**Kick-off memo: wall rail-mounted sliding touchscreen**

Museums and visitor centres want one screen to explain a long wall graphic. We will build a portrait touchscreen that slides along the wall, stops at a marked station and shows that station's content. Plan for 200 a year.

**Given by the exhibition wall**
- A pale band, 850 mm high, its middle 1,140 mm above the floor. It is straight for 4 m, then curves toward the room at its left end (radius 350 mm, 70 degrees).
- Five round markers, 240 mm across, 570 mm apart along the wall.
- Apart from service access and safety controls, the band's face stays unbroken: no slot, rail or cable may show.
- Nothing stands on the floor. 230 V comes out of the wall behind the band.

**Targets**
- 43 inch picture. The carriage carries 25 kg on a 300 mm square VESA mount.
- Travel at least 3 m; 3 m covered within 15 s.
- Band face at most 150 mm from the wall, touch surface at most 280 mm.
- Total mass on the wall at most 180 kg.
- At most 350 W.

**People**
- The public stands beside it unsupervised. It may never push with more than 100 N, whatever its settings.
- Between moving and fixed parts within reach, leave 25 mm or more (ISO 13854), or an opening too narrow for a 12 mm finger.
- A visitor leans with 150 N on the middle of the glass or on an upper corner. Neither may damage it.
- A latching stop control, within reach from the floor, cuts the motion.

**Use and service**
- Indoors, 15 to 30 °C, 200 trips a day for five years.
- Drive and electrics are serviced from the front, through an opening of at least 400 x 400 mm that needs a tool. The display comes off without touching the band.

**Cost**
Parts and assembly under EUR 5,000 each, with no more than EUR 20,000 of tooling. Processes and suppliers are open.

## Design

## What has to move, and how gently

The display may weigh 25 kg. I allow 11 kg for what carries it, so 36 kg moves. At 250 mm/s with ramps of 0.3 m/s², 3 m takes 3000/250 + 250/300 = 12.8 s.

The hardest static case is 150 N on an upper corner. The 100 N push limit matters most for the drive: I want a motor that cannot exceed it, not a setting that somebody can change.

## Getting round an unbroken band

| Question | Chosen | Alternative | Why it loses |
|---|---|---|---|
| Path to the display | Closed loop round both band edges | Arm through a slot | The slot shows |
| Guidance | Two rails, 670 mm apart | One rail with roller rows 106 mm apart | A corner push 826 mm above it gives 150 × 826/106 = 1.2 kN on the rollers |
| Drive | Belt, fixed motor | 20 mm screw, 4 m long | Whips above about 230 rpm; a 20 mm lead needs 750 |
| Lower guide | Extrusion with two steel shafts | Ball rails | Need a flatter base than plywood, and cost more |
| Display supply | Cable carrier | Sliding contacts | Bare conductors behind an open slit |

Two plywood boards, 2,000 x 790 x 25 mm, carry everything and spread the load over twelve wall anchors. The band hangs on a welded frame of 20 mm aluminium tube. Fourteen standoffs hold that frame between the two trolleys' paths, so the carriage can pass above and below it.

## Weight below, tipping above

The lower rail is 40 mm deep and 80 mm over its two 10 mm shafts. Four grooved rollers grip the shafts from outside. The upper two carry the weight, 36 × 9.81/2 = 177 N each. They sit on fixed spacers; the lower two sit on eccentric ones with 0.6 mm throw, which take out the play.

The upper rail is a 4 mm fin between four acetal tyres. The display hangs about 170 mm in front of the rails, so its weight alone puts 25 × 9.81 × 170/707 = 59 N on the fin. The tyres are free in height, so the rails needn't be exactly parallel. The price is that the two lower arms carry all the weight and all sideways rocking.

The arms are 36 mm high and pass 29 mm from the band's edges, 25.5 mm from its screw heads. Two hooks catch the lower trolley if a roller fails.

## A motor too weak to push past 100 N

- **Needed:** running resistance, estimated at 30 N and still to be measured, plus 36 × 0.3 = 11 N for the ramp. 41 N at a 19.1 mm pitch radius is 0.78 N m.
- **Available:** 0.39 N m × 4 × 0.9 = 1.40 N m from a NEMA 23 stepper and 4:1 planetary gearbox, or 73 N at the belt. Even a lossless gearbox gives only 82 N at the motor's rated 2 A. The driver's highest setting is 2 A too; one that reaches 3 A could push with 82 × 3/2 = 123 N.
- **Speed:** the 24-tooth pulley moves 120 mm a turn, so 250 mm/s needs 500 motor rpm.
- **Structure:** 150 N in each belt strand puts 300 N on the jack screw's tab. Bending is 300 × 22/85 = 77 MPa in S235.

Motor and gearbox are 123 mm long without the output shaft, and the room behind the band is 102 mm deep. They therefore stand upright at the right end, and the belt runs on edge.

The software limit comes first, a switch 20 mm further, and a rubber buffer 30 mm beyond that. Stopping from full speed in those 30 mm takes 36 × 0.25²/(2 × 0.03) = 38 N. The axis is level, so it has no brake. At the right buffer the display stops 28 mm short of the stop button; 50 mm further on, it would hide 22 mm of the button's 40.

## Leading cables over the band

The carrier's fixed end is near mid-stroke, so a 2 m carrier serves 3.35 m between buffers. A 900 mm shelf limits its free span to about 920 mm. One mains and one data cable leave it at the upper trolley, cross above the band and drop to the display. Before the carrier they lie across the cut joint between two trays, which could chafe the mains cable through; a 1 mm polycarbonate strip glued over the joint keeps them off it.

Sensor leads run in the lower rail's channel. The stop button drops a safety relay, which cuts both mains leads of the drive supply; the screen stays on.

## A glass that visitors lean on

The 4 mm toughened glass sits in foam tape, 4.5 mm in front of the LCD. On a 534 mm span, 150 N bends it 0.177 × 150 × 534²/(70,000 × 4³) = 1.7 mm.

Two hat-shaped rails carry the bezel's ends to the four mount posts. With the push outside the rail, its share is 150 × 407/300 = 203 N. At the post, 336 mm from the push, the rail's hole leaves a section modulus of about 570 mm³: 203 × 336/570 = 120 MPa, without help from cover or post.

## What 200 a year pays for

Tooling money goes into three extrusion dies: lower rail, upper rail and bezel. The rest needs no dedicated mould or press tool.

| Pieces | Material | Process | What it asks of the shape |
|---|---|---|---|
| Rails | Aluminium 6063-T6 | Extruded, sawn, drilled | Lower rail: open shaft seats, rolled shut afterwards |
| Bezel | Aluminium 6063-T6 | Extruded, mitred, powder coated | One section for all four sides |
| Band, caps, guards | Aluminium 5052-H32 | Laser and bend | Developable shapes; the left panel is rolled |
| Band frame | Aluminium 6061-T6 tube | Sawn, rails rolled, welded | Panel and post holes drilled after welding |
| Roller plate, angle | Aluminium 6061-T6 | Laser or saw, reamed | Roller seats made in one jig |
| Arms, drive bracket, end stops | Steel S235, 4 mm | Laser and bend, zinc | Inner bend radius 4 mm |
| Hanger | Steel S235 tube | Sawn, welded, powder coated | Vents and masked rivet nut seats |
| Display covers, mounting plate | Steel DC01 | Laser and bend, powder coated | Bare earth points on the covers |
| Trays, shelf, standoffs | Galvanised DX51D | Laser and bend | No coating step |
| Tyres | Acetal | Turned | Tread and bearing seat in one chucking |

Motor, gearbox, pulleys, belt, bearings, shafts, carrier, glass, LCD, power supplies and relay are bought.

## Building it, and opening it again

1. Anchor the boards; fit guards and rails.
2. Run both trolleys on from the right end and set the eccentrics.
3. Fit stops, drive, idler and belt, then trays, the strip over their joint, carrier and control box.
4. Fit standoffs, left cap, band frame, end cap, panels and markers.
5. Bolt the hanger to the arms, plug in the display, hook it over the cross tube and lock it from the sides.

The hatch leaves 610 x 570 mm clear over drive, belt tensioner, right switch and control box; 90 mm shorter, it would end above the switch. Two M5 screws hold it; it then leans out on two pins and lifts off. The display unlocks with four side screws and lifts off its hook; its two plugs are pulled while it is held in front.

## Check against the memo

| Target | Verdict |
|---|---|
| Band, markers, floor | Met: 850 mm high, middle at 1,140, straight for 4.01 m, then 350 mm radius over 70 degrees; five 240 mm markers, 570 apart; nothing below 647 mm |
| Unbroken face | Met: no slot for the carriage, no rail or cable; panel joints, hatch with two screws and a grip hole, stop button and four screws at the curved end show |
| 43 inch picture; 25 kg on VESA 300 | Picture met: 529 x 941 mm, 42.5 inches, sold as 43. The posts fit VESA 300; stress in lower arms and mounting plate under 25 kg has to be worked out |
| Travel 3 m; 3 m in 15 s | Met: 3.25 m; 12.8 s calculated |
| Band 150 mm, glass 280 mm from wall | Met: 129 mm, and 245 mm over the bezel |
| 180 kg | To be tested: allowance 140 kg, a piece-by-piece sum nearer 160 |
| 350 W | Not shown yet: display 120, motor at most 2 × 2 A × 36 V = 144, controls 15; 279 W, or 328 W at an assumed 85% efficiency. That is too close for a guess; the supplies' data and a measurement must settle it |
| Push under 100 N | Steady push met by calculation: at most 82 N at the driver's highest setting, 2 A, even with a lossless gearbox. Impact is open: 36 × 0.25²/2 = 1.1 J needs more than 11 mm of give to stay under 100 N, and further give while the motor still pushes; the bezel has none. A padded edge has to be designed, then tested |
| Finger gaps | **Missed at the upper slit**: between solid edges it is 20 mm wide, for the cables; bristles that bend narrow it to 16.5 mm. The lower one, 11 mm between solid edges, is too narrow for a 12 mm finger, but the standoffs' slots could open it by 2.4 mm, so it needs a setting gauge. Elsewhere 25.5 mm or more outside the band |
| 150 N on the glass | Met: 1.7 mm, plus at most 1 mm in the tape, of 4.5 mm; about 27 MPa under a 10 mm fingertip, against 120 for toughened glass |
| 150 N on a corner | To be tested: rail 120 MPa by calculation, but the 2 mm mounting plate's bending round the posts and the movement, estimated at 2.3 mm, have to be worked out first |
| Stop control | Latching and reach met over the whole travel: 1,470 mm above the floor, 28 mm clear of the display even at the right buffer. Run-on after the cut is to be tested, as there is no brake |
| Service access | Met for motor, tensioner, right switch and control box: 610 x 570 mm, by tool. **Missed** for idler, home sensor, left switch and cable carrier, which need a panel off. The display comes off by itself, but **missed**: nothing carries its 25 kg while it is unplugged. Whether its cables have slack enough for that is to be tested |
| Five years' trips; 15 to 30 °C | To be tested: 365,000 trips on tyres, belt and moving cables; heat in display and control box at 30 °C |
| EUR 5,000; EUR 20,000 tooling | Not costed, which must come before release; crimped rails, a small stepper and folded sheet serve it |

Some weak spots stay open. There is no safety edge or slip clutch; the small motor limits only the steady push. The 4 m PVC brushes move about 1.9 mm against the frame with temperature and need thick foam tape, which isn't drawn yet. Screws without a lock nut on carriage and drive rely on threadlocker.

## An open slit, a display held by hand and a question

All three hold up the release, as does the impact. The model below has no cut-out, straps or padded edge yet.

- Upper slit: sink the cables into a cut-out in the roller angle, so that a thicker brush carrier closes the slit below 12 mm between solid edges. The angle's strength there has to be worked out.
- Display: two straps from the hanger, to carry it while it is unplugged. They must be fastened before it leaves its hook, and the hanger's uprights leave no room for that inside the mounting plate's sides. Where they fasten instead has to be worked out, and a length that lets the display come forward without hanging on its cables.
- Service: for the idler, home sensor, left switch and carrier, I ask the buyer: may a panel unscrewed from the front count as the opening?

design.py (build123d, millimetres) builds the pieces and their assembly, and ends with product, the parts list, where each made piece names the folder of its shop programs. Its other words: bodies: what moves as one, the first standing still; joins: how the copies of a body hold; joints: a tree, each at 0 in the pose drawn; stops: copies that meet at the end of a range; couples: gears, screws, belts and cables; cables: drawn only; order: each copy with the way it comes from, and how far; show: about six seconds of the product at work; stands: false if it is held, hung or bolted down; mounted: what a wall, door or bench holds; part_of: the larger machine; yearly: how many are made in a year; spec: the ratings, loads, sizes and flows of such a product; drives: what moves each axis; tools: tool points with their payload; unit: two parts of one bought reducer or screw. Part 1 of 4:

FILE: design.py
"""Wall-rail sliding touchscreen: a portrait touch computer on a belt-driven carriage that reaches round a wall band."""
import math

from build123d import *


# Places are (x, z, d): along the wall, above the floor, and out from the face of the backing board.
# A piece's own X, Y and Z point the same three ways unless its place turns it.
# The product hangs on the wall: in the assembly, z = 0 is its lowest edge, the display's.

# ---- Band, icons and display outline
MID_Z = 1140                                        # height above the floor
BAND_H, BAND_T, BAND_D = 850, 2, 104
CURVE_X, CURVE_R, CURVE_ANGLE, CURVE_TAIL = -1650, 350, 70, 40   # the curve's last degrees and its tail
RIGHT_END, SEAM_X, END_SEAM_X, SEAM_GAP = 2360, -250, 1700, 0.5   # right end and seams
BAND_FLANGE = 22
ICON_D, ICON_FACE_D, ICON_T, ICON_FACE_T = 240, 200, 3, 2
ICON_PITCH, ICON_LOW, ICON_HIGH = 570, 950, 1350
ICONS = [(k * ICON_PITCH, ICON_HIGH if k % 2 else ICON_LOW) for k in range(-2, 3)]
SCREEN_W, SCREEN_H, BORDER = 574, 985, 21            # the window, 532 x 943, clears the panel's 529.4 x 941.2 active area
RIM = 25
LOWEST = MID_Z - SCREEN_H / 2

# ---- Travel: software limit, then the switch, then the buffer
STROKE, STROKE_X, TO_SWITCH, TO_BUFFER, HOME_X = 3250, 295, 20, 50, -1200
TRAVEL = (STROKE_X - STROKE / 2 - TO_BUFFER, STROKE_X + STROKE / 2 + TO_BUFFER)
SPEED, MOTOR_TORQUE, GEAR_RATIO, GEAR_EFFICIENCY = 250, 0.39, 4, 0.9   # mm/s; N m, the most that the motor gives

# ---- Backing and rails
BOARD_L, BOARD_H, BOARD_T = 2000, 790, 25
RAIL_L, RAIL_PITCH, LOWER_Z, UPPER_Z = 4000, 300, 800, 1470
RAIL_X, LEFT_END = RIGHT_END - RAIL_L / 2, RIGHT_END - RAIL_L
BOARD_XS = (RAIL_X - BOARD_L / 2, RAIL_X + BOARD_L / 2)
ANCHOR_D, ANCHORS = 8, [(x, y) for x in (-750, 0, 750) for y in (-295, 295)]
RAIL_HOLES = [(k - 6.5) * RAIL_PITCH for k in range(14)]
RAIL_DEPTH, RAIL_FLOOR, RAIL_WALL, RAIL_BACK, CHANNEL = 40, 4, 3, 54, 16
SHAFT_D, SHAFT_Y, TRACK_D, SEAT_LIP = 10, 35, 33, 2
OPEN_SEAT, OPEN_LIP = 10.2, 2.2                     # the seat as extruded, before its lips are rolled shut
SLOT_Y, SLOT_MOUTH, SLOT_W, SLOT_DEPTH = 19, 8.2, 14, 9     # takes 8 mm slot nuts
FIN_T, FIN_TOP, SHELF_Y, SHELF_T, UPPER_FOOT = 4, 56, 17, 5, 18
LEAD_XS, LEAD_D, LEAD_HOLE, RAIL_EARTH_X = (2070, 2100, 2130), 10, 10, 2040  # where the sensor leads and the earth meet the lower rail
KEEPER, KEEPER_XS = (40, CHANNEL, 16), [-1050 + 600 * k for k in range(6)]       # foam that keeps the leads in the rail's channel
LEAD_COVER_X, LEAD_COVER_Z, LEAD_COVER_L = 2085, 900, 80                         # holds those leads down where the belt passes
LEAD_COVER_W, LEAD_COVER_H, LEAD_COVER_FLANGE, LEAD_COVER_T = 114, 10, 18, 1

# ---- Guards that close the band's top and underside, but for the carriage's slit
GUARD_L, GUARD_T, GUARD_D, GUARD_LEG, GUARD_LIP = 1000, 1.2, 56, 48, 10
GUARD_XS, GUARD_HOLES = [LEFT_END + (k + 0.5) * GUARD_L for k in range(4)], [(x, 41) for x in (-440, 0, 440)]
BRUSH_L, BRUSH_H, LOWER_PILE, UPPER_PILE = RAIL_L - 4, 6, 2.5, 3.5
LOWER_BRUSH, UPPER_BRUSH, BRUSH_INSET = 15, 6, 5    # depth of the two carriers; their middle from the frame's outer edge
LEFT_CAP_D, LEFT_CAP_H, LEFT_TAB_Y = 80, 796, 260

# ---- Trolleys
PLATE_D, PLATE_T, TROLLEY_W, PLATE_TOP, LUG_W = 58, 6, 350, 70, 120
ROLLER_X, ROLLER_D, ROLLER_W, GROOVE_R = 125, 30, 14, 13     # SG25 track roller for a 10 mm shaft
ROLLER_Y = SHAFT_Y + SHAFT_D / 2 + GROOVE_R
SPACER_L, SPACER_AF, SPACER_BORE, NOSE_D, NOSE_L, THROW = 18, 17, 8.2, 11.6, 3, 0.6
SPIGOT_D, SPIGOT_L, SPIGOT_PLAY = 11, 5.5, 0.04
BEARING_BORE, BEARING_D, BEARING_W = 8, 22, 7                # 608
TYRE_D, TYRE_W, TYRE_LIP, TYRE_PRESS, TYRE_SKIRT, LIP_BORE = 28, 17, 2, 0.09, 22.6, 19
TYRE_BEAD, BEAD_RISES = 21.4, (0.7, 1.2, 3)                  # a bead that snaps over the bearing: its bore, and where its land and lead-in end
TYRE_PRELOAD = 0.02                                          # how far the eccentrics press each tyre on the fin
ANGLE_Z, ANGLE_W, ANGLE_H = 1532, 60, 100
FACE_D = PLATE_D + PLATE_T
TYRE_DS = (TRACK_D - (FIN_T + TYRE_D) / 2, TRACK_D + (FIN_T + TYRE_D) / 2)
ARM_T, ARM_H, ARM_X, ARM_Y = 4, 36, 164, 472                 # 25 and more from the band's edges and screw heads, for fingers (ISO 13854)
ARM_FLANGES, ARM_BOLT_X, ARM_BOLT_Y, HANGER_BOLT_X = (36, 46), 143, 9, 8
HOOK_T, HOOK_W, HOOK_LEG, HOOK_REACH, HOOK_Y = 3, 40, 28, 34, 41   # 1 off the shafts, half the depth of the rollers' grooves
HOOK_HOLES = [(-10, 18), (10, 18)]
FLAG, FLAG_HOLES = (50, 20, 5), (-15, 15)
SENSOR, SENSOR_HOLES = (40, 18, 10), (14, 26)
SENSOR_REACH = STROKE / 2 + TO_SWITCH + FLAG[0] / 2
SENSOR_XS = (STROKE_X - SENSOR_REACH, HOME_X, STROKE_X + SENSOR_REACH)
BUFFER_D, BUFFER_L, BUFFER_STUD = 20, 15, 18
HEAVY_T, STOP_W, STOP_FOOT, STOP_RISE, STOP_HOLE_X = 4, 60, 45, 34, 27
BUFFER_Z = PLATE_D + PLATE_T / 2 - RAIL_DEPTH
STOPS = ((TRAVEL[0] - TROLLEY_W / 2 - BUFFER_L, -1), (TRAVEL[1] + TROLLEY_W / 2 + BUFFER_L, 1))

# ---- Belt drive: HTD 5M, 24 teeth
TEETH, BELT_PITCH, BELT_W, BELT_BACK, BELT_Z = 24, 5, 15, 1.5, 915
PITCH_D = TEETH * BELT_PITCH / math.pi
PULLEY_D = round(PITCH_D - 1.14, 2)
GROOVE_W, GROOVE_DEPTH, TIP_R = 3.2, 2.2, 0.4
PULLEY_W, PULLEY_GAP, FLANGE_D, FLANGE_FLARE, HUB_D, HUB_L = 21, 17, 44, 0.7, 28, 8
AXLE_D = PLATE_D - BELT_BACK - PULLEY_D / 2
DRIVE_X, IDLER_X = 2230, -1510
OUTPUT_D, OUTPUT_L, KEY_W, KEY_L, KEYWAY_TO = 14, 32, 5, 22, 9.3   # DIN 6885 key 5 x 5
NEMA, NEMA_HOLES, NEMA_PILOT = 57, 47.14, 38.1                     # NEMA 23
GEARBOX_L, MOTOR_L, ENCODER_L, MOTOR_FLANGE = 60, 41, 22, 5
HUB_SCREW = (8.5, GEARBOX_L - 10)
SHELF_Z, SHELF_W, SHELF_REACH, DRIVE_FOOT = 935, 120, 76, 75
DRIVE_HOLES = [(x, y) for x in (-43, 43) for y in (25, 63)]
TAKE_UP, INSERT_D, INSERT_L, INSERT_PILOT = 6, 10, 15, 8           # the drive slides so far each way to tension the belt
JACK_TAB_X, JACK_TAB_W, JACK_TAB_L, JACK_X = 66, 32, 34, DRIVE_X + 90
TENSIONER_Z, TENSIONER_L, TENSIONER_H, TENSIONER_RISE = 900, 60, 60, 52
TENSIONER_HOLES = [(x, y) for x in (-46, -22) for y in (-18, 18)]
GEARBOX_Z = SHELF_Z + HEAVY_T
CLAMP, CLAMP_R, CLAMP_XS, CLAMP_BOLT_Y = (40, 40, 10), 2, (-24, 24), 14
CLAMP_TEETH, CLAMP_SLOT, CLAMP_REBATE = 7, (3, 19, 2.2), BELT_W + 1
FORK_T, FORK_GAP, FORK_RISE, FORK_XS, FORK_SCREW_XS = 3, 35, 52, (-62, 46), (-50, -34, 34)
IDLER_SEAT, IDLER_SPACER_D, IDLER_SPACER_L = BEARING_D - 0.01, 12, FORK_GAP / 2 - BEARING_W   # a light fit; lip and circlip hold the rings
CIRCLIP_D, CIRCLIP_T, CIRCLIP_GROOVE = 23, 1, 1.1                  # DIN 472, 22 x 1

# ---- Cable carrier, 15 x 30 inside
LINK, LINK_H, LINK_W, LINK_WALL, LINK_BAR, CARRIER_R = 34, 22, 42, 6, 3.5, 55
LOWER_LINKS, BEND_LINKS, UPPER_LINKS = 31, 5, 22
CARRIER_D, CARRIER_Z, MOVING_PIN_X, END_HOLES = 47, 1297, -80, (12, 26)
BEND_X = MOVING_PIN_X - UPPER_LINKS * LINK
FIXED_PIN_X = BEND_X + LOWER_LINKS * LINK
TRAY_L, TRAY_T, TRAY_W, TRAY_BACK, TRAY_LIP, TRAY_START = 825, 1, 73, 48, 15, -1600
TRAY_XS = [TRAY_START + (k + 0.5) * TRAY_L for k in range(4)]
TRAY_Z, TRAY_HOLES = CARRIER_Z - LINK_H / 2 - TRAY_T, [(x, 37) for x in (-350, 0, 350)]
STRIP, STRIP_X = (40, 34, 1), TRAY_XS[3] - TRAY_L / 2               # covers the cut joint that the display's cables cross
TRAY_CLIPS = ((2, -130), (3, 340))                                  # which tray, and where along it
LIGHT_T, BRACKET_W, BRACKET_TOP, BRACKET_REACH = 2, 42, 1553, 38
SADDLE_T = 8
BRACKET_X, BRACKET_Z = MOVING_PIN_X + sum(END_HOLES) / 2, CARRIER_Z + 2 * CARRIER_R + LINK_H / 2 + SADDLE_T
BRACKET_HOLES = [(BRACKET_X + s * 12, 1545) for s in (-1, 1)]
CLIP_ZS, CLIP_X, CLIP_H, OVER_Z = (1543, 1600), 10, 9, 1628         # the cables lie on the roller angle, and cross the band at OVER_Z
GLIDE_X, GLIDE_L, GLIDE_W, GLIDE_BACK, GLIDE_GAP = 710, 900, 78, 36, 2   # a shelf under the upper run, which is never free over more than 920
GLIDE_Z, GLIDE_HOLES = CARRIER_Z + 2 * CARRIER_R - LINK_H / 2 - GLIDE_GAP - TRAY_T, [(x, 24) for x in (-400, 0, 400)]
RAMP_L, RAMP_W, RAMP_ANGLE = 40, 62, 15

# ---- Band frame
TUBE, TUBE_WALL, TUBE_R, POST_PITCH = 20, 2, 2, 650
FRAME_D, FRAME_Y = BAND_D - BAND_T - TUBE / 2, BAND_H / 2 - BAND_T - TUBE / 2
PANEL_PLAY, PANEL_SCREW_D, SLOT_L, SHIM = 3, 91, 9, (20, 18)        # the panels hang on the upper rail, and are shimmed under the lower
FRAME_YS = (PANEL_PLAY - FRAME_Y, FRAME_Y)
POST_YS = (FRAME_YS[0] + TUBE / 2, FRAME_YS[1] - TUBE / 2)
FRAME_R, SILL_L = CURVE_R + BAND_D - FRAME_D, POST_PITCH - TUBE
POST_XS = [RIGHT_END - TUBE / 2 - k * POST_PITCH for k in range(7)]
STANDOFF_ZS, STANDOFF_H, STANDOFF_L, STANDOFF_FOOT, STANDOFF_HOLE_X, STANDOFF_HOLE_Y = (1010, 1240), 50, 100, 28, 14, 15
CAP_POST_Y, CAP_TAB_Y, CAP_TAB, CAP_HOLE_X = 350, 180, (50, 40), 35
LEFT_SCREW_XS, RIGHT_SCREW_XS, END_SCREW_XS = [-1610 + 435 * k for k in range(4)], [-200 + 460 * k for k in range(5)], [1760, 2300]
PANEL_SCREW_XS = LEFT_SCREW_XS + RIGHT_SCREW_XS + END_SCREW_XS
HATCH_X, HATCH_W, HATCH_GAP, HATCH_R, SILL_Z, LINTEL_Z = 2025, 608, 1, 2, 790, 1380
HATCH_Z, HATCH_H = SILL_Z + TUBE / 2, LINTEL_Z - SILL_Z - HATCH_GAP
HATCH_FOOT, HATCH_XS, GRIP, GRIP_AT = 18, (-230, 230), (30, 20), (260, HATCH_H - 45)
PIN_D, PIN_L, PIN_PLAY_D, HATCH_LEAN = 5, 25, 8, 4                  # two pins stand in the sill; unscrewed, the hatch leans out on them and lifts off
FRAME_EARTH_X, TAIL_SCREW_YS = 2075, (-CAP_POST_Y, -115, 115, CAP_POST_Y)
STOP_BUTTON_X, STOP_BUTTON_Z, RESET_BUTTON_Z, BUTTON_D, BUTTON_HOLE = 2305, 1470, 1090, 45, 22.5

# ---- Hanger and mounting plate
HANGER_D, HANGER_X, HANGER_TUBE, HANGER_WALL, HANGER_R = 140, 190, (40, 20), 2, 3   # hanger, hook and flares keep 25 and more off the icons
UPRIGHT_L, CROSS_L, CROSS_YS, LOCK_Y = 2 * ARM_Y + ARM_H, 2 * HANGER_X - HANGER_TUBE[0], (-185, 195), 140
UPRIGHT_BOLTS, ACCESS_D, VENT_D = [(b * HANGER_BOLT_X, a * ARM_Y) for a in (-1, 1) for b in (-1, 1)], 11, 4
RIVET_D, RIVET_HEAD_D, RIVET_L = 7, 8, 12                              # M5 rivet nut with a small sunk head, flush
MOUNT_D, MOUNT_H, MOUNT_WINDOW, MOUNT_LIP_W = HANGER_D + HANGER_TUBE[1], 340, 250, 320
MOUNT_HOOK, HOOK_PLAY, MOUNT_SKIRT, MOUNT_FLARE, LOCK_SLOT = 14, 1.5, 19, 6, 10
MOUNT_X, MOUNT_PLAY = HANGER_X + HANGER_TUBE[0] / 2, 4                 # the left skirt is clamped, the right one floats on shoulder screws
SHOULDER_D, SHOULDER_L, SHOULDER_THREAD = 6, 10, 9.5                   # ISO 7379
VESA, POST_D, POST_H, POST_SPIGOT, POST_THREAD = 300, 16, 33, 10, 16   # VESA 300, M8
COVER_D = MOUNT_D + LIGHT_T + POST_H
MOUNTS = [(x, y) for x in (-VESA / 2, VESA / 2) for y in (-VESA / 2, VESA / 2)]

# ---- Inside and back of the display, measured from its middle and the back of its rim
BEZEL_WALL, BEZEL_LIP, BEZEL_BACK, COVER_T, COVER_INSET = 1.6, 1.5, 2.5, 1.5, 2
KEY_LEG, KEY_T, KEY_H, KEY_PLAY, KEY_SCREW = 40, 10, 19, 0.2, 30
SCREW_LINE, BEZEL_INNER = BEZEL_WALL + KEY_PLAY + KEY_T / 2, 2 * BEZEL_WALL + KEY_T + 2 * KEY_PLAY
LEDGE_T, LEDGE_TIP = 2, 20                          # the glass bears on this ledge
SIDE_SCREWS, END_SCREWS = (-300, -150, 0, 150, 300), (-200, -100, 100, 200)
GLASS, TAPE_W, TAPE_T = (544, 955, 4), 5, 1
LCD, LCD_GAP = (542, 953, 10), 4.5
GLASS_Z = RIM - BEZEL_LIP - TAPE_T - GLASS[2]
LCD_Z = GLASS_Z - LCD_GAP - LCD[2]
LCD_BOSSES = [(x, y) for x in (-200, 200) for y in (-455, 400)]
LCD_HOLE, LCD_WASHER_T = 5.2, 0.8                   # wide holes under M4 washers take up the scatter of the bought module's bosses
RIB_T, RIB_W, RIB_H, RIB_FLANGE, RIB_L = 1.5, 30, 22, 14, 976   # two hat rails carry the bezel's ends to the posts
REAR_T, REAR_H, REAR_XS, REAR_YS, REAR_FLANGE = 1, 27, (-78, 224), (-433, 173), 14
REAR_SLOPE_X = REAR_XS[0] - (REAR_H - REAR_T)
REAR_SCREWS = [(x, y) for x in (REAR_SLOPE_X - 8, REAR_XS[1] + 7) for y in (-400, -220, -40, 140)]
VENT_Y, VENT_ROWS, GRILLE_PITCH = -72, 34, 5.5
COMPUTER, COMPUTER_AT = (100, 146), (-25, 97)
BLOWER, BLOWER_ON, BLOWER_RISE, BLOWER_EAR = (60, 60, 15), (18, 5), 4, 2.5   # on the computer board, blowing through its heat sink
BLOWER_AT, BLOWER_HOLES = (COMPUTER_AT[0] + BLOWER_ON[0], COMPUTER_AT[1] + BLOWER_ON[1]), [(-25, -25), (25, 25)]
POWER, POWER_AT, INSULATOR_T = (90, 180), (75, 80), 0.5
PANEL, PANEL_AT = (60, 120), (0, -150)
TOUCH, TOUCH_AT = (40, 70), (90, -250)
SPEAKER, SPEAKER_ATS = (100, 40), ((-20, -395), (70, -345))
PCB_T, SPACING_L, PORT_REACH, PORT_PLAY = 1.6, 6, 1.8, 1           # the sockets end just inside the rear box's wall, each behind a window
DATA_PORT, MAINS_PORT = (-28, -9, 12, 8), (0, -9.6, 18, 11)        # x and z on their board, width, height
COMPUTER_PORTS = [DATA_PORT, (-9, -9, 12, 8), (10, -9, 13, 6), (29, -9, 14, 5)]   # serial, network, USB, video
COVER_WINDOWS, WINDOW, COVER_EARTH = ((0, -230), (90, -305), (75, -35)), (30, 14), (110, -30)
PCB_Z = COVER_T - SPACING_L

# ---- Control box, measured from the middle of its floor
BOX_X, BOX_Z, BOX_W, BOX_H, BOX_DEPTH, BOX_T, BOX_FLANGE = 1960, 1175, 400, 330, 74, 1.2, 18
BOX_FIXINGS = [(-185, -20), (-140, 152), (185, 152), (188, -150)]
LID_SCREWS = [(x, y) for x in (-170, 170) for y in (-BOX_H / 2 - 10, BOX_H / 2 + 10)]
DIN_AT, DIN_L, DIN_H, DIN_STUDS = (-108, 60), 160, 7.5, (-70, 70)      # EN 60715 rail, 35 x 7.5
TERMINAL_XS, BREAKER_X, CONTROL_SUPPLY_X, BREAKER_WINDOW = (-165, -85), -125, -50, (37, 46)
RELAY, RELAY_X, RELAY_Z = (22.5, 99, 114.5), 30, 37                    # deeper than the box, so it hangs from a short rail on the top wall
RELAY_RAIL_L, RELAY_STUDS = 60, (-22, 22)
SUPPLY, SUPPLY_AT, SUPPLY_STUDS = (215, 115, 30), (-70, -92), [(-101, 45), (101, -45)]
DRIVER, DRIVER_AT, DRIVER_STUDS = (76, 118, 34), (140, 75), [(0, -56), (0, 56)]
EARTH_STUDS = [(-180, 112), (RAIL_EARTH_X - BOX_X, -140), (FRAME_EARTH_X - BOX_X, 145)]
MOTION, MOTION_R, MOTION_AT, MOTION_RISE = (100, 80), 3, (140, -65), 8
MOTION_PLUGS = {"left limit": (-30, -33), "home": (0, -33), "right limit": (30, -33), "supply": (-43, 12),
                "relay": (-43, -8), "driver": (-20, 33), "data": (22, 33)}
MOTION_LAMP = (33, 8)
LEFT_GLANDS = {"mains": (-5, 35), "display": (138, 28), "data": (138, 58)}        # M16
RIGHT_GLANDS = {"motor": (100, 22), "encoder": (60, 22), "stop": (138, 50)}       # M16
BOTTOM_GLANDS, TOP_GLAND, SMALL_GLAND_D = [x - BOX_X for x in (RAIL_EARTH_X, *LEAD_XS)], FRAME_EARTH_X - BOX_X, 30   # M12
MAINS_X, MAINS_HOLE = 1710, 16

CLEAR = {2.9: 3.2, 3: 3.4, 3.5: 4, 4: 4.5, 4.2: 5.2, 4.8: 5.2, 5: 5.5, 6: 6.6, 8: 9}    # clearance holes
PILOT = {2.9: 2.3, 3.5: 2.5, 4.2: 3.3, 4.8: 3.3, 6: 4}                # holes for screws that cut their thread
CLINCH = {3: (4.2, 6.3, 1.5), 6: (8.7, 11, 4)}                        # shank, body, height
EDGE_BREAK = 0.3                                                      # on cut edges that a hand meets, where a piece is too large to tumble


def corners(size, inset):
    return [(sx * (size[0] / 2 - inset), sy * (size[1] / 2 - inset)) for sx in (-1, 1) for sy in (-1, 1)]


def shifted(spots, by):
    return [(x + by[0], y + by[1]) for x, y in spots]


PANEL_HOLES, TOUCH_HOLES, SPEAKER_HOLES = [(0, -55), (0, 55)], [(0, -30), (0, 30)], [(-45, 0), (45, 0)]
DISPLAY_STANDOFFS = [*shifted(corners(COMPUTER, 4), COMPUTER_AT), *shifted(corners(POWER, 4), POWER_AT), *shifted(PANEL_HOLES, PANEL_AT),
                     *shifted(TOUCH_HOLES, TOUCH_AT), *(p for spot in SPEAKER_ATS for p in shifted(SPEAKER_HOLES, spot))]
SIDE_KEY_SCREWS, END_KEY_SCREWS = ([s * (length / 2 - KEY_SCREW) for s in (-1, 1)] for length in (SCREEN_H, SCREEN_W))
COVER_SCREWS = [*((s * (SCREEN_W / 2 - SCREW_LINE), y) for s in (-1, 1) for y in (*SIDE_SCREWS, *SIDE_KEY_SCREWS)),
                *((x, s * (SCREEN_H / 2 - SCREW_LINE)) for s in (-1, 1) for x in (*END_SCREWS, *END_KEY_SCREWS))]
MOTION_HOLES = corners(MOTION, 5)
BOX_STUDS = [*shifted([(x, 0) for x in DIN_STUDS], DIN_AT), *shifted(SUPPLY_STUDS, SUPPLY_AT), *shifted(DRIVER_STUDS, DRIVER_AT), *EARTH_STUDS]
NEMA_SQUARE = corners((NEMA_HOLES, NEMA_HOLES), 0)
ARM_BOLTS = [(sx * ARM_BOLT_X, sy * ARM_BOLT_Y) for sx in (-1, 1) for sy in (-1, 1)]
PLATE_SEATS = [(x, y) for y in (ROLLER_Y, -ROLLER_Y) for x in (-ROLLER_X, ROLLER_X)]
PLATE_ARM_HOLES = shifted(ARM_BOLTS, (0, MID_Z - ARM_Y - LOWER_Z))
PLATE_CLAMP_HOLES = [(x, BELT_Z - LOWER_Z + s * CLAMP_BOLT_Y) for x in CLAMP_XS for s in (-1, 1)]
PLATE_HOOK_HOLES = [(x, s * (HOOK_Y + y)) for s in (-1, 1) for x, y in HOOK_HOLES]
PLATE_FLAG_HOLES = [(x, SLOT_Y) for x in FLAG_HOLES]
ANGLE_SEATS = [(x, FACE_D - d) for d in TYRE_DS for x in (-ROLLER_X, ROLLER_X)]
ANGLE_ARM_HOLES = shifted(ARM_BOLTS, (0, MID_Z + ARM_Y - ANGLE_Z))
ANGLE_TAPPED_HOLES = shifted([*BRACKET_HOLES, *((0, z) for z in CLIP_ZS)], (0, -ANGLE_Z))
DRIVE_SEATS = shifted(DRIVE_HOLES, (DRIVE_X, SHELF_Z))
GUARD_SCREWS = [(middle + x, MID_Z + s * (BAND_H / 2 - y)) for s in (-1, 1) for middle in GUARD_XS for x, y in GUARD_HOLES]
LEAD_COVER_HOLES = [(s * (LEAD_COVER_W + LEAD_COVER_FLANGE + 2) / 2, 0) for s in (-1, 1)]
STANDOFFS = [(x - TUBE / 2, z) for x in POST_XS for z in STANDOFF_ZS]
POST_HOLES = [*(z - MID_Z + s * STANDOFF_HOLE_Y for z in STANDOFF_ZS for s in (-1, 1)), -CAP_POST_Y, CAP_POST_Y]

# Pan-head screws in the backing: (x, z, thickness under the head)
BACKING_SCREWS = {
    "Upper rail screw": [(RAIL_X + x, UPPER_Z, RAIL_FLOOR) for x in RAIL_HOLES],
    "Fork screw": [(IDLER_X + x, BELT_Z, FORK_T) for x in FORK_SCREW_XS],
    "Tensioner screw": [(JACK_X + x, TENSIONER_Z + y, HEAVY_T) for x, y in TENSIONER_HOLES],
    "Tray screw": [(tray + x, TRAY_Z + y, TRAY_T) for tray in TRAY_XS for x, y in TRAY_HOLES],
    "Glide screw": [(GLIDE_X + x, GLIDE_Z + y, TRAY_T) for x, y in GLIDE_HOLES],
    "Lead cover screw": [(LEAD_COVER_X + x, LEAD_COVER_Z + y, LEAD_COVER_T) for x, y in LEAD_COVER_HOLES],
    "Box screw": [(BOX_X + x, BOX_Z + y, BOX_T) for x, y in BOX_FIXINGS],
    "Standoff screw": [(x - STANDOFF_HOLE_X, z + s * STANDOFF_HOLE_Y, LIGHT_T) for x, z in STANDOFFS for s in (-1, 1)],
    "Cap tab screw": [(RIGHT_END - CAP_HOLE_X, MID_Z + s * CAP_TAB_Y, BAND_T) for s in (-1, 1)],
    "Left cap screw": [(LEFT_END + CAP_HOLE_X, MID_Z + s * LEFT_TAB_Y, BAND_T) for s in (-1, 1)],
}


def backing_holes(middle):
    """Through holes of the board whose middle is at x = middle, by diameter."""
    holes = {PILOT[4.8]: [(x, z) for screws in BACKING_SCREWS.values() for x, z, _ in screws],
             PILOT[6]: [(RAIL_X + x, LOWER_Z) for x in RAIL_HOLES],
             PILOT[3.5]: GUARD_SCREWS,
             INSERT_PILOT: DRIVE_SEATS,
             MAINS_HOLE: [(MAINS_X, BOX_Z + LEFT_GLANDS["mains"][0])]}
    own = {d: [(x - middle, z - MID_Z) for x, z in spots if abs(x - middle) < BOARD_L / 2] for d, spots in holes.items()}
    return {d: spots for d, spots in own.items() if spots}


# ---- Sketches and features that several pieces share

def folded(t, *path):
    """Section of sheet t thick, lying left of the path, with an inner radius of t at each corner."""
    points = [Vector(*p) for p in path]
    ways = [(b - a).normalized() for a, b in zip(points, points[1:])]
    lefts = [Vector(-w.Y, w.X) for w in ways]
    far = [p + (a + b) * (t / (1 + a.dot(b))) for p, a, b in zip(points, lefts[:1] + lefts, lefts + lefts[-1:])]
    with BuildSketch() as section:
        Polygon(*points, *far[::-1], align=None)
        for p, q, a, b in zip(points[1:], far[1:], ways, ways[1:]):
            outer, inner = (p, q) if a.cross(b).Z > 0 else (q, p)
            fillet(section.vertices().sort_by_distance(outer)[0], 2 * t)
            fillet(section.vertices().sort_by_distance(inner)[0], t)
    return section.sketch


def hat_section(t, w, h, flange):
    """A hat that stands on its flanges in z = 0, w by h outside."""
    side = [(w / 2 + flange, 0), (w / 2 - t, 0), (w / 2 - t, h - t)]
    return Plane.XZ * folded(t, *((-x, z) for x, z in side), *side[::-1])


def tube_section(w, h, wall, r):
    with BuildSketch() as section:
        RectangleRounded(w, h, r)
        if r > wall:
            RectangleRounded(w - 2 * wall, h - 2 * wall, r - wall, mode=Mode.SUBTRACT)
        else:
            Rectangle(w - 2 * wall, h - 2 * wall, mode=Mode.SUBTRACT)
    return section.sketch


def turned(*points):
    """Half section (radius, z) of a piece that is revolved about Z."""
    with BuildSketch(Plane.XZ) as half:
        Polygon(*points, align=None)
    return half.sketch


def block(xs, ys, zs, mode=Mode.ADD):
    with Locations((sum(xs) / 2, sum(ys) / 2, sum(zs) / 2)):
        Box(abs(xs[1] - xs[0]), abs(ys[1] - ys[0]), abs(zs[1] - zs[0]), mode=mode)


def disc(d, zs, spots=((0, 0),), mode=Mode.ADD):
    with Locations(*((x, y, sum(zs) / 2) for x, y in spots)):
        Cylinder(d / 2, abs(zs[1] - zs[0]), mode=mode)


def holes(d, spots, plane=Plane.XY, depth=200):
    """Holes square to the plane, reaching depth to both sides of it."""
    with Locations(*(plane.location * Pos(*spot) for spot in spots)):
        Hole(d / 2, depth)


def slots(length, width, spots, plane=Plane.XY, depth=200, turn=0):
    """Slots square to the plane, reaching depth to both sides of it."""
    with BuildSketch(plane) as outline:
        with Locations(*spots):
            SlotOverall(length, width, rotation=turn)
    extrude(outline.sketch, depth, both=True, mode=Mode.SUBTRACT)


def rivet_holes(spots, plane):
    """Through the tube's wall that lies in the plane, sunk for a flush rivet nut."""
    with Locations(*(plane.location * Pos(*spot) for spot in spots)):
        CounterSinkHole(RIVET_D / 2, RIVET_HEAD_D / 2, TUBE / 2, counter_sink_angle=90)


def break_edges(sheet, t, size):
    """Chamfers both sides of the cut faces that the sheet, t thick, has so far; size 0 leaves them as the laser does."""
    if size:
        cut = [edge for face in sheet.faces() if 2 * face.area < t * sum(e.length for e in face.edges()) for edge in face.edges()]
        chamfer([edge for edge in cut if cut.count(edge) == 1], size)


def hexagon(af, zs):
    with BuildSketch(Plane.XY.offset(zs[0])) as outline:
        RegularPolygon(af / 2, 6, major_radius=False)
    return Solid.extrude(outline.sketch.face(), (0, 0, zs[1] - zs[0]))


def plus(size):
    return (-size / 2, size / 2)


# ---- Backing and rails

def backing_board(middle):
    with BuildPart() as board:
        block(plus(BOARD_L), plus(BOARD_H), (-BOARD_T, 0))
        for d, spots in backing_holes(middle).items():
            holes(d, spots)
        with Locations(*ANCHORS):
            CounterSinkHole(ANCHOR_D / 2, ANCHOR_D, counter_sink_angle=90)
    return board.part


def make_left_backing():
    return backing_board(BOARD_XS[0])


def make_right_backing():
    return backing_board(BOARD_XS[1])


def lower_rail_section(shut=True):
    """With its seats rolled shut on the shafts, or open as it is extruded."""
    back, lip, face = RAIL_BACK / 2, SHAFT_Y + (SEAT_LIP if shut else OPEN_LIP), RAIL_DEPTH
    with BuildSketch() as section:
        Polygon((0, 0), (back, 0), (back, 20), (lip, 2 * TRACK_D - face), (lip, face), (CHANNEL / 2, face), (CHANNEL / 2, RAIL_FLOOR), (0, RAIL_FLOOR), align=None)
        with Locations((SHAFT_Y - SHAFT_D / 2, TRACK_D)):
            if shut:
                Circle(SHAFT_D / 2, align=(Align.MIN, Align.CENTER), mode=Mode.SUBTRACT)
            else:
                SlotOverall(2 * OPEN_SEAT, OPEN_SEAT, align=(Align.MIN, Align.CENTER), mode=Mode.SUBTRACT)
        with Locations((SLOT_Y, face - SLOT_DEPTH)):
            Rectangle(SLOT_W, SLOT_DEPTH - RAIL_WALL, align=(Align.CENTER, Align.MIN), mode=Mode.SUBTRACT)
            Rectangle(SLOT_MOUTH, SLOT_DEPTH, align=(Align.CENTER, Align.MIN), mode=Mode.SUBTRACT)
        with Locations((CHANNEL / 2 + RAIL_WALL, RAIL_WALL)):
            RectangleRounded(back - CHANNEL / 2 - 2 * RAIL_WALL, face - SLOT_DEPTH - 2 * RAIL_WALL, 2, align=Align.MIN, mode=Mode.SUBTRACT)
        mirror(about=Plane.YZ)
    return section.sketch


def make_lower_rail(shut=True):
    with BuildPart() as rail:
        extrude(Plane.YZ.offset(-RAIL_L / 2) * lower_rail_section(shut), RAIL_L, dir=(1, 0, 0))
        with Locations(*((x, 0, RAIL_FLOOR) for x in RAIL_HOLES)):
            Hole(CLEAR[6] / 2, RAIL_FLOOR)
            Cone(0, 6, 6, align=(Align.CENTER, Align.CENTER, Align.MAX), mode=Mode.SUBTRACT)
        top = Plane.XZ.offset(-RAIL_BACK / 2)
        holes(LEAD_HOLE, [(x - RAIL_X, LEAD_D) for x in LEAD_XS], top, RAIL_BACK / 2)
        holes(PILOT[4.2], [(RAIL_EARTH_X - RAIL_X, LEAD_D)], top, 2 * RAIL_WALL)
    return rail.part


def upper_rail_section():
    near, far, top = TRACK_D - FIN_T / 2, TRACK_D + FIN_T / 2, SHELF_Y + SHELF_T
    with BuildSketch() as section:
        Polygon((-UPPER_FOOT, 0), (top, 0), (top, near), (FIN_TOP, near), (FIN_TOP, far), (SHELF_Y, far), (SHELF_Y, RAIL_FLOOR), (-UPPER_FOOT, RAIL_FLOOR), align=None)
        fillet([section.vertices().sort_by_distance(p)[0] for p in ((top, near), (SHELF_Y, RAIL_FLOOR), (SHELF_Y, far))], 3)
        fillet(section.vertices().group_by(Axis.X)[-1], 1.5)
    return section.sketch


def make_upper_rail():
    with BuildPart() as rail:
        extrude(Plane.YZ.offset(-RAIL_L / 2) * upper_rail_section(), RAIL_L, dir=(1, 0, 0))
        holes(CLEAR[4.8], [(x, 0) for x in RAIL_HOLES])
    return rail.part


def make_guide_shaft():
    with BuildPart() as shaft:
        disc(SHAFT_D, plus(RAIL_L))
        chamfer(shaft.edges().filter_by(GeomType.CIRCLE), 1)
    return shaft.part


def slot_nut(thread, xs):
    """Lies under the slot's lips; its origin is on the rail's face."""
    with BuildPart() as nut:
        length = (min(xs) - 8, max(xs) + 8)
        block(length, plus(SLOT_W - 0.4), (1 - SLOT_DEPTH, -RAIL_WALL))
        block(length, plus(SLOT_MOUTH - 0.4), (-RAIL_WALL, -1))
        holes(thread, [(x, 0) for x in xs])
    return nut.part


def make_lead_bush():
    with BuildPart() as bush:
        disc(LEAD_HOLE + 3, (0, 1.5))
        disc(LEAD_HOLE + 0.04, ((CHANNEL - RAIL_BACK) / 2, 0))
        holes(LEAD_HOLE - 2, [(0, 0)])
        chamfer(bush.edges().group_by(Axis.Z)[0], 0.4)
    return bush.part


def make_lead_keeper():
    with BuildPart() as keeper:
        block(plus(KEEPER[0]), plus(KEEPER[1]), (0, KEEPER[2]))
    return keeper.part


def make_lead_cover():
    with BuildPart() as cover:
        extrude(hat_section(LEAD_COVER_T, LEAD_COVER_W, LEAD_COVER_H, LEAD_COVER_FLANGE), LEAD_COVER_L / 2, both=True)
        holes(CLEAR[4.8], LEAD_COVER_HOLES)
    return cover.part


def make_end_stop():
    with BuildPart() as stop:
        extrude(Plane.XZ * folded(HEAVY_T, (0, STOP_RISE), (0, 0), (STOP_FOOT, 0)), STOP_W / 2, both=True)
        holes(CLEAR[6], [(STOP_HOLE_X, s * SLOT_Y) for s in (-1, 1)])
        holes(CLEAR[6], [(0, BUFFER_Z)], Plane.YZ)
    return stop.part


def make_buffer():
    with BuildPart() as buffer:
        disc(BUFFER_D, (0, BUFFER_L))
        fillet(buffer.edges().sort_by(Axis.Z)[-1], 2)
        disc(6, (-BUFFER_STUD, 0))
    return buffer.part


def make_sensor():
    """Flat inductive switch; it senses over its origin, and its lead leaves at +X."""
    with BuildPart() as sensor:
        block((-SENSOR[1] / 2, SENSOR[0] - SENSOR[1] / 2), plus(SENSOR[1]), (0, SENSOR[2]))
        fillet(sensor.edges().filter_by(Axis.Z), 1.5)
        with Locations(*((x, 0, SENSOR[2]) for x in SENSOR_HOLES)):
            CounterBoreHole(CLEAR[3] / 2, 3, 3.5)
    return sensor.part


# ---- Guards

def make_slot_guard():
    """Its origin is on the backing, level with the band's edge."""
    with BuildPart() as guard:
        extrude(Plane.YZ * folded(GUARD_T, (GUARD_LIP, GUARD_D), (0, GUARD_D), (0, 0), (GUARD_LEG, 0)), GUARD_L / 2, both=True)
        holes(CLEAR[3.5], GUARD_HOLES)
    return guard.part


def strip_brush(carrier, pile):
    with BuildPart() as brush:
        block(plus(BRUSH_L), plus(BRUSH_H), (0, carrier))
        block(plus(BRUSH_L), plus(BRUSH_H - 2), (carrier, carrier + pile))
    return brush.part


def make_left_cap(edge_break=EDGE_BREAK):
    """Shuts the room behind the band where the rails end; its middle reaches between the frame's rails."""
    with BuildPart() as cap:
        block((-BAND_T, 0), plus(BAND_H), (3 * BAND_T, LEFT_CAP_D))
        block((-BAND_T, 0), plus(LEFT_CAP_H), (LEFT_CAP_D, BAND_D - BAND_T - 1))
        for s in (-1, 1):
            tab = folded(BAND_T, (-BAND_T, LEFT_CAP_D), (-BAND_T, 0), (CAP_TAB[0], 0))
            extrude(Plane.XZ.offset(s * LEFT_TAB_Y) * tab, CAP_TAB[1] / 2, both=True)
        break_edges(cap, BAND_T, edge_break)
        holes(CLEAR[4.8], [(CAP_HOLE_X, s * LEFT_TAB_Y) for s in (-1, 1)])
    return cap.part


# ---- Trolleys

def make_roller_plate(edge_break=EDGE_BREAK):
    half, lug, foot = TROLLEY_W / 2, LUG_W / 2, MID_Z - ARM_Y - ARM_H / 2 - LOWER_Z
    leg, top = 2 * ARM_BOLT_X - half, BELT_Z - LOWER_Z + CLAMP[1] / 2 + 3
    with BuildPart() as plate:
        with BuildSketch() as outline:
            side = [(leg, -PLATE_TOP), (leg, foot), (half, foot), (half, PLATE_TOP), (lug, PLATE_TOP), (lug, top)]
            Polygon(*side, *((-x, y) for x, y in side[::-1]), align=None)
            fillet(outline.vertices(), 6)
        extrude(amount=PLATE_T)
        break_edges(plate, PLATE_T, edge_break)
        holes(SPIGOT_D, PLATE_SEATS)
        holes(CLEAR[6], PLATE_ARM_HOLES)
        holes(CLEAR[5], PLATE_CLAMP_HOLES)
        holes(CLEAR[4], PLATE_FLAG_HOLES)
        holes(4, PLATE_HOOK_HOLES)
    return plate.part


def make_roller_angle():
    """100 x 60 x 6 angle: the leg along Y carries the rollers, the leg along Z the arms and the cables."""
    with BuildPart() as angle:
        block(plus(TROLLEY_W), (0, ANGLE_W), (0, PLATE_T))
        block(plus(TROLLEY_W), (0, PLATE_T), (0, ANGLE_H))
        chamfer([edge for end in angle.faces().filter_by(Axis.X) for edge in end.edges()], EDGE_BREAK)
        holes(SPIGOT_D, ANGLE_SEATS)
        holes(CLEAR[6], ANGLE_ARM_HOLES, Plane.XZ)
        holes(4, ANGLE_TAPPED_HOLES, Plane.XZ)
    return angle.part


def spacer(throw):
    with BuildPart() as part:
        add(hexagon(SPACER_AF, (0, SPACER_L - NOSE_L)))
        disc(NOSE_D, (SPACER_L - NOSE_L, SPACER_L))
        disc(SPIGOT_D - SPIGOT_PLAY, (-SPIGOT_L, 0))
        chamfer(part.edges().sort_by(Axis.Z)[0], 0.3)
        holes(SPACER_BORE, [(throw, 0)])
    return part.part


def make_roller_spacer():
    return spacer(0)


def make_eccentric_spacer():
    return spacer(THROW)


def make_track_roller_hub():
    with BuildPart() as hub:
        disc(14, (0, ROLLER_W))
        disc(18, (3, ROLLER_W - 3))
        holes(8, [(0, 0)])
    return hub.part


def make_track_roller():
    with BuildPart() as roller:
        disc(ROLLER_D, (0.5, ROLLER_W - 0.5))
        holes(14.1, [(0, 0)])
        disc(18.1, (2.95, ROLLER_W - 2.95), mode=Mode.SUBTRACT)
        with Locations((0, 0, ROLLER_W / 2)):
            Torus(GROOVE_R + SHAFT_D / 2 + 0.1, SHAFT_D / 2 + 0.1, mode=Mode.SUBTRACT)
    return roller.part


def make_tyre():
    seat, bead, skirt = (BEARING_D - TYRE_PRESS) / 2, TYRE_BEAD / 2, TYRE_SKIRT / 2
    barb = [(r, BEARING_W + rise) for r, rise in zip((bead, bead, skirt), BEAD_RISES)]
    with BuildPart() as tyre:
        disc(TYRE_D, (-TYRE_LIP, TYRE_W - TYRE_LIP))
        chamfer(tyre.edges().filter_by(GeomType.CIRCLE), 0.5)
        holes(LIP_BORE, [(0, 0)])
        revolve(turned((0, 0), (seat, 0), (seat, BEARING_W), *barb, (skirt, TYRE_W), (0, TYRE_W)), Axis.Z, mode=Mode.SUBTRACT)
    return tyre.part


def make_safety_hook():
    with BuildPart() as hook:
        extrude(Plane.YZ * folded(HOOK_T, (HOOK_LEG, 0), (0, 0), (0, -HOOK_REACH)), HOOK_W / 2, both=True)
        holes(CLEAR[4], HOOK_HOLES)
    return hook.part


def make_sensor_flag():
    with BuildPart() as flag:
        with BuildSketch():
            RectangleRounded(*FLAG[:2], 3)
        extrude(amount=FLAG[2])
        holes(4, [(x, 0) for x in FLAG_HOLES])
    return flag.part


def make_arm():
    reach = HANGER_D - FACE_D - ARM_T
    with BuildPart() as arm:
        extrude(Plane.XZ * folded(ARM_T, (-ARM_FLANGES[0], 0), (0, 0), (0, reach), (ARM_FLANGES[1], reach)), ARM_H / 2, both=True)
        holes(CLEAR[6], [(ARM_BOLT_X - ARM_X, s * ARM_BOLT_Y) for s in (-1, 1)])
        holes(CLINCH[6][0], [(HANGER_X - ARM_X + s * HANGER_BOLT_X, 0) for s in (-1, 1)])
    return arm.part


# ---- Belt drive

def belt_wheel():
    """Stock wheel 24-5M-15, with rounded tooth tips between two plain, flared flanges."""
    rim, inside, outside = PULLEY_D / 2, PULLEY_GAP / 2, PULLEY_W / 2
    with BuildPart() as wheel:
        with BuildSketch() as teeth:
            Circle(rim)
            with PolarLocations(rim - GROOVE_DEPTH, TEETH):
                SlotOverall(2 * GROOVE_W, GROOVE_W, align=(Align.MIN, Align.CENTER), mode=Mode.SUBTRACT)
            fillet([v for v in teeth.vertices() if Vector(v).length > rim - 0.01], TIP_R)
        extrude(amount=inside, both=True)
        for s in (-1, 1):
            flange = [(0, inside), (rim, inside), (FLANGE_D / 2, inside + FLANGE_FLARE), (FLANGE_D / 2, outside), (0, outside)]
            revolve(turned(*((r, s * z) for r, z in flange)), Axis.Z)
    return wheel.part


def make_drive_pulley():
    top = PULLEY_W / 2 + HUB_L
    with BuildPart() as pulley:
        add(belt_wheel())
        disc(HUB_D, (PULLEY_W / 2, top))
        holes(OUTPUT_D, [(0, 0)])
        chamfer(pulley.edges().filter_by(GeomType.CIRCLE).group_by(Axis.Z)[-1], 0.5)
        block((0, KEYWAY_TO), plus(KEY_W), (-PULLEY_W / 2, top), Mode.SUBTRACT)
        holes(4, [(0, top - HUB_L / 2)], Plane.XZ.offset(HUB_D / 2), HUB_D / 2)
    return pulley.part


def make_idler_pulley():
    with BuildPart() as idler:
        add(belt_wheel())
        holes(LIP_BORE, [(0, 0)])
        disc(IDLER_SEAT, (-BEARING_W, PULLEY_W / 2), mode=Mode.SUBTRACT)
        disc(CIRCLIP_D, (BEARING_W, BEARING_W + CIRCLIP_GROOVE), mode=Mode.SUBTRACT)
        with Locations((0, 0, PULLEY_W / 2 - 0.5)):
            Cone(IDLER_SEAT / 2, IDLER_SEAT / 2 + 0.5, 0.5, align=(Align.CENTER, Align.CENTER, Align.MIN), mode=Mode.SUBTRACT)
    return idler.part


def make_idler_spacer():
    with BuildPart() as bush:
        disc(IDLER_SPACER_D, (0, IDLER_SPACER_L))
        chamfer(bush.edges().filter_by(GeomType.CIRCLE), 0.3)
        holes(SPACER_BORE, [(0, 0)])
    return bush.part


def make_circlip():
    with BuildPart() as clip:
        disc(CIRCLIP_D, (0, CIRCLIP_T))
        holes(18.5, [(0, 0)])
        block((0, CIRCLIP_D), plus(6), (0, CIRCLIP_T), Mode.SUBTRACT)
    return clip.part


def make_belt():
    span = DRIVE_X - IDLER_X
    with BuildPart() as belt:
        with BuildSketch():
            SlotCenterToCenter(span, PULLEY_D + 2 * BELT_BACK)
            SlotCenterToCenter(span, PULLEY_D, mode=Mode.SUBTRACT)
        extrude(amount=BELT_W / 2, both=True)
    return belt.part


def make_belt_clamp():
    with BuildPart() as clamp:
        with BuildSketch():
            RectangleRounded(*CLAMP[:2], CLAMP_R)
        extrude(amount=-CLAMP[2])
        block(plus(CLAMP[0]), plus(CLAMP_REBATE), (-BELT_BACK, 0), Mode.SUBTRACT)
        with BuildSketch():
            with GridLocations(BELT_PITCH, 0, CLAMP_TEETH, 1):
                SlotOverall(CLAMP_SLOT[1], CLAMP_SLOT[0], rotation=90)
        extrude(amount=-BELT_BACK - CLAMP_SLOT[2], mode=Mode.SUBTRACT)
        holes(5, [(0, s * CLAMP_BOLT_Y) for s in (-1, 1)])
    return clamp.part


def make_drive_bracket():
    """Slides on its slots; the jack screw draws it by a tab on the belt's line."""
    tab = folded(HEAVY_T, (0, 0), (JACK_TAB_X, 0), (JACK_TAB_X, -JACK_TAB_L))
    with BuildPart() as bracket:
        extrude(Plane.YZ * folded(HEAVY_T, (0, SHELF_REACH), (0, 0), (DRIVE_FOOT, 0)), SHELF_W / 2, both=True)
        extrude(Plane.XY.offset(AXLE_D) * tab, JACK_TAB_W / 2, both=True)
        slots(CLEAR[6] + 2 * TAKE_UP, CLEAR[6], DRIVE_HOLES)
        holes(NEMA_PILOT + 0.2, [(0, AXLE_D)], Plane.XZ)
        holes(CLEAR[5], shifted(NEMA_SQUARE, (0, AXLE_D)), Plane.XZ)
        holes(CLINCH[6][0], [(BELT_Z - SHELF_Z, AXLE_D)], Plane.YZ)
    return bracket.part


def make_gearbox():
    """The output face lies on z = 0, the motor's seat above it."""
    with BuildPart() as case:
        block(plus(NEMA), plus(NEMA), (0, 12))
        block(plus(NEMA), plus(NEMA), (GEARBOX_L - 18, GEARBOX_L))
        fillet(case.edges().filter_by(Axis.Z), 4)
        disc(NEMA - 1, (12, GEARBOX_L - 18))
        disc(NEMA_PILOT, (-2, 0))
        holes(17.1, [(0, 0)])
        disc(40.1, (13.95, 30.05), mode=Mode.SUBTRACT)
        disc(22.1, (30, GEARBOX_L), mode=Mode.SUBTRACT)
        disc(32, (GEARBOX_L - 17, GEARBOX_L), mode=Mode.SUBTRACT)
        holes(8, [HUB_SCREW], Plane.XZ.offset(NEMA / 2), NEMA / 2)
        disc(NEMA_PILOT + 0.05, (GEARBOX_L - 3, GEARBOX_L), mode=Mode.SUBTRACT)
        holes(5, NEMA_SQUARE, depth=10)
        holes(4, NEMA_SQUARE, Plane.XY.offset(GEARBOX_L), 10)
    return case.part


def make_gearbox_output():
    with BuildPart() as carrier:
        disc(OUTPUT_D - 0.01, (-OUTPUT_L, -4))
        chamfer(carrier.edges().sort_by(Axis.Z)[0], 0.5)
        disc(17, (-4, 14))
        disc(40, (14, 30))
        with BuildSketch(Plane.YZ.offset(OUTPUT_D / 2 - 3)):
            with Locations((0, 3 + KEY_L / 2 - OUTPUT_L)):
                SlotOverall(KEY_L, KEY_W - 0.02, rotation=90)
        extrude(amount=KEY_W, mode=Mode.SUBTRACT)
    return carrier.part


def make_key():
    with BuildPart() as key:
        with BuildSketch(Plane.YZ.offset(OUTPUT_D / 2 - 3)):
            with Locations((0, 3 + KEY_L / 2 - OUTPUT_L)):
                SlotOverall(KEY_L, KEY_W, rotation=90)
        extrude(amount=KEY_W)
    return key.part

def make_gearbox_input():
    with BuildPart() as hub:
        disc(22, (30.1, GEARBOX_L - 16))
        disc(30, (GEARBOX_L - 16, GEARBOX_L - 4))
        disc(8, (GEARBOX_L - 22, GEARBOX_L), mode=Mode.SUBTRACT)
        block((0, 16), plus(1), (GEARBOX_L - 16, GEARBOX_L), Mode.SUBTRACT)
        holes(4, [HUB_SCREW], Plane.XZ)
        holes(CLEAR[4], [HUB_SCREW], Plane.XZ.offset(10), 10)
        holes(7.5, [HUB_SCREW], Plane.XZ.offset(13), 10)
    return hub.part


def make_motor():
    with BuildPart() as stator:
        block(plus(NEMA), plus(NEMA), (0, MOTOR_L + ENCODER_L))
        fillet(stator.edges().filter_by(Axis.Z), 4)
        with BuildSketch(Plane.XY.offset(MOTOR_FLANGE)):
            with GridLocations(NEMA, NEMA, 2, 2):
                RectangleRounded(20, 20, 4.5)
        extrude(amount=MOTOR_L + ENCODER_L, mode=Mode.SUBTRACT)
        disc(NEMA_PILOT, (-1.6, 0))
        holes(5, NEMA_SQUARE)
        disc(8.1, (-2, MOTOR_L + 8), mode=Mode.SUBTRACT)
        disc(38.4, (11.95, MOTOR_L - 11.95), mode=Mode.SUBTRACT)
    return stator.part


def make_motor_rotor():
    with BuildPart() as rotor:
        disc(8, (-21, MOTOR_L + 6))
        disc(38, (12, MOTOR_L - 12))
        block((-5, -3.5), plus(8), (-21, -3), Mode.SUBTRACT)
    return rotor.part


def make_tensioner_base():
    """Its origin is on the backing, below the face that the jack screw's head bears on."""
    with BuildPart() as base:
        extrude(Plane.XZ * folded(HEAVY_T, (-TENSIONER_L, 0), (0, 0), (0, TENSIONER_RISE)), TENSIONER_H / 2, both=True)
        holes(CLEAR[4.8], TENSIONER_HOLES)
        holes(CLEAR[6], [(BELT_Z - TENSIONER_Z, AXLE_D)], Plane.YZ)
    return base.part


def make_idler_fork():
    half, (left, right) = FORK_GAP / 2 + FORK_T, FORK_XS
    with BuildPart() as fork:
        extrude(Plane.YZ.offset(left) * folded(FORK_T, (-half, FORK_RISE), (-half, 0), (half, 0), (half, FORK_RISE)), right - left, dir=(1, 0, 0))
        holes(CLEAR[4.8], [(x, 0) for x in FORK_SCREW_XS])
        holes(SPACER_BORE, [(0, AXLE_D)], Plane.XZ)
    return fork.part


# ---- Cable carrier

def carrier_pins():
    """Link pins from the fixed end to the moving end, measured from the bend's centre."""
    lower = [(k * LINK, -CARRIER_R) for k in range(LOWER_LINKS + 1, 0, -1)]
    bend = [(-CARRIER_R * math.sin(math.pi * k / BEND_LINKS), -CARRIER_R * math.cos(math.pi * k / BEND_LINKS)) for k in range(BEND_LINKS + 1)]
    return lower + bend + [(k * LINK, CARRIER_R) for k in range(1, UPPER_LINKS + 1)]


def make_cable_carrier():
    pins, inside = carrier_pins(), LINK_W / 2 - LINK_WALL
    links = [Location(((a[0] + b[0]) / 2, (a[1] + b[1]) / 2), math.degrees(math.atan2(b[1] - a[1], b[0] - a[0]))) for a, b in zip(pins, pins[1:])]
    end, floor = LOWER_LINKS * LINK, -CARRIER_R - LINK_H / 2
    outer, inner = ([(link * Pos(s * (LINK / 2 - cut), y)).position for link in links for s in (-1, 1)] for cut, y in ((1.5, LINK_H / 2), (4.5, -LINK_H / 2)))
    bars = [link * Pos(0, s * (LINK_H - LINK_BAR) / 2) for link in links[1:] for s in (-1, 1)]
    with BuildPart() as carrier:
        with BuildSketch(Plane.XY.offset(inside), Plane.XY.offset(-LINK_W / 2)):
            Polygon(*inner, *outer[::-1], align=None)
        extrude(amount=LINK_WALL, dir=(0, 0, 1))
        with Locations(*bars):
            Box(14, LINK_BAR, 2 * inside)
        block((end + 5, end + LINK - 2), (floor, floor + LINK_BAR), plus(2 * inside))
        holes(CLEAR[4], [(end + x, 0) for x in END_HOLES], Plane.XZ.offset(-floor), LINK_BAR)
    return carrier.part


def make_carrier_end():
    """The carrier's moving bracket, astride the last link; its origin is that link's pin."""
    with BuildPart() as saddle:
        block((-10, LINK), (-8, LINK_H / 2 + SADDLE_T), plus(LINK_W + 6))
        block((-10, LINK), (-8, LINK_H / 2), plus(LINK_W + 0.2), Mode.SUBTRACT)
        holes(4, [(x, 0) for x in END_HOLES], Plane.XZ)
    return saddle.part


def make_carrier_tray():
    with BuildPart() as tray:
        extrude(Plane.YZ * folded(TRAY_T, (TRAY_LIP, TRAY_W), (0, TRAY_W), (0, 0), (TRAY_BACK, 0)), TRAY_L / 2, both=True)
        holes(CLEAR[4.8], TRAY_HOLES)
        holes(CLEAR[4], [(FIXED_PIN_X + x - TRAY_XS[2], CARRIER_D) for x in END_HOLES], Plane.XZ)
        holes(CLEAR[4], [(x, CARRIER_D) for _, x in TRAY_CLIPS], Plane.XZ)
    return tray.part


def make_tray_strip():
    with BuildPart() as strip:
        block(plus(STRIP[0]), plus(STRIP[1]), (0, STRIP[2]))
    return strip.part


def make_glide_shelf():
    """A ramp at each end takes up the carrier's upper run."""
    slope, knee = math.radians(RAMP_ANGLE), GLIDE_L / 2 + 5
    tip, drop = knee + RAMP_L * math.cos(slope), -RAMP_L * math.sin(slope)
    with BuildPart() as shelf:
        extrude(Plane.YZ * folded(TRAY_T, (TRAY_LIP, GLIDE_W), (0, GLIDE_W), (0, 0), (GLIDE_BACK, 0)), GLIDE_L / 2, both=True)
        extrude(Plane.XY.offset(GLIDE_W - 4 - RAMP_W / 2) * folded(TRAY_T, (-tip, drop), (-knee, 0), (knee, 0), (tip, drop)), RAMP_W / 2, both=True)
        holes(CLEAR[4.8], GLIDE_HOLES)
    return shelf.part


def make_carrier_bracket():
    """Its origin lies on the angle's face, level with the carrier's top."""
    with BuildPart() as bracket:
        extrude(Plane.YZ * folded(LIGHT_T, (BRACKET_TOP - BRACKET_Z, LIGHT_T), (0, LIGHT_T), (0, -BRACKET_REACH)), BRACKET_W / 2, both=True)
        holes(CLEAR[4], shifted(BRACKET_HOLES, (-BRACKET_X, -BRACKET_Z)))
        holes(CLEAR[4], [(MOVING_PIN_X + x - BRACKET_X, CARRIER_D - FACE_D) for x in END_HOLES], Plane.XZ)
    return bracket.part


def make_cable_clip():
    with BuildPart() as clip:
        block(plus(34), plus(12), (0, CLIP_H))
        fillet(clip.edges().filter_by(Axis.Y).group_by(Axis.Z)[-1], 4)
        for side, d in ((1, 7), (-1, 6)):
            holes(d, [(side * CLIP_X, d / 2)], Plane.XZ)
            block((side * CLIP_X - d / 2, side * CLIP_X + d / 2), plus(12), (0, d / 2), Mode.SUBTRACT)
        holes(CLEAR[4], [(0, 0)])
    return clip.part


# ---- Band frame

def make_standoff():
    with BuildPart() as standoff:
        extrude(Plane.XZ * folded(LIGHT_T, (-STANDOFF_FOOT, 0), (0, 0), (0, STANDOFF_L)), STANDOFF_H / 2, both=True)
        slots(SLOT_L, CLEAR[4.8], [(-STANDOFF_HOLE_X, s * STANDOFF_HOLE_Y) for s in (-1, 1)])
        slots(SLOT_L, CLEAR[4.2], [(s * STANDOFF_HOLE_Y, FRAME_D) for s in (-1, 1)], Plane.YZ, turn=90)
    return standoff.part


def make_frame_rail():
    """Its origin is where the curve begins."""
    section, centre = Plane.YZ * tube_section(TUBE, TUBE, TUBE_WALL, TUBE_R), Axis((0, 0, FRAME_R), (0, 1, 0))
    turn = math.radians(CURVE_ANGLE)
    with BuildPart() as rail:
        extrude(section, RIGHT_END - CURVE_X, dir=(1, 0, 0))
        revolve(section, centre, CURVE_ANGLE)
        extrude(section.rotate(centre, CURVE_ANGLE), CURVE_TAIL, dir=(-math.cos(turn), 0, math.sin(turn)))
        holes(PILOT[4.2], [(x - CURVE_X, PANEL_SCREW_D - FRAME_D) for x in PANEL_SCREW_XS], Plane.XZ)
    return rail.part


def make_frame_post():
    with BuildPart() as post:
        extrude(Plane.XZ.offset(-POST_YS[0]) * tube_section(TUBE, TUBE, TUBE_WALL, TUBE_R), POST_YS[1] - POST_YS[0], dir=(0, 1, 0))
        holes(PILOT[4.2], [(y, 0) for y in POST_HOLES], Plane.YZ)
    return post.part
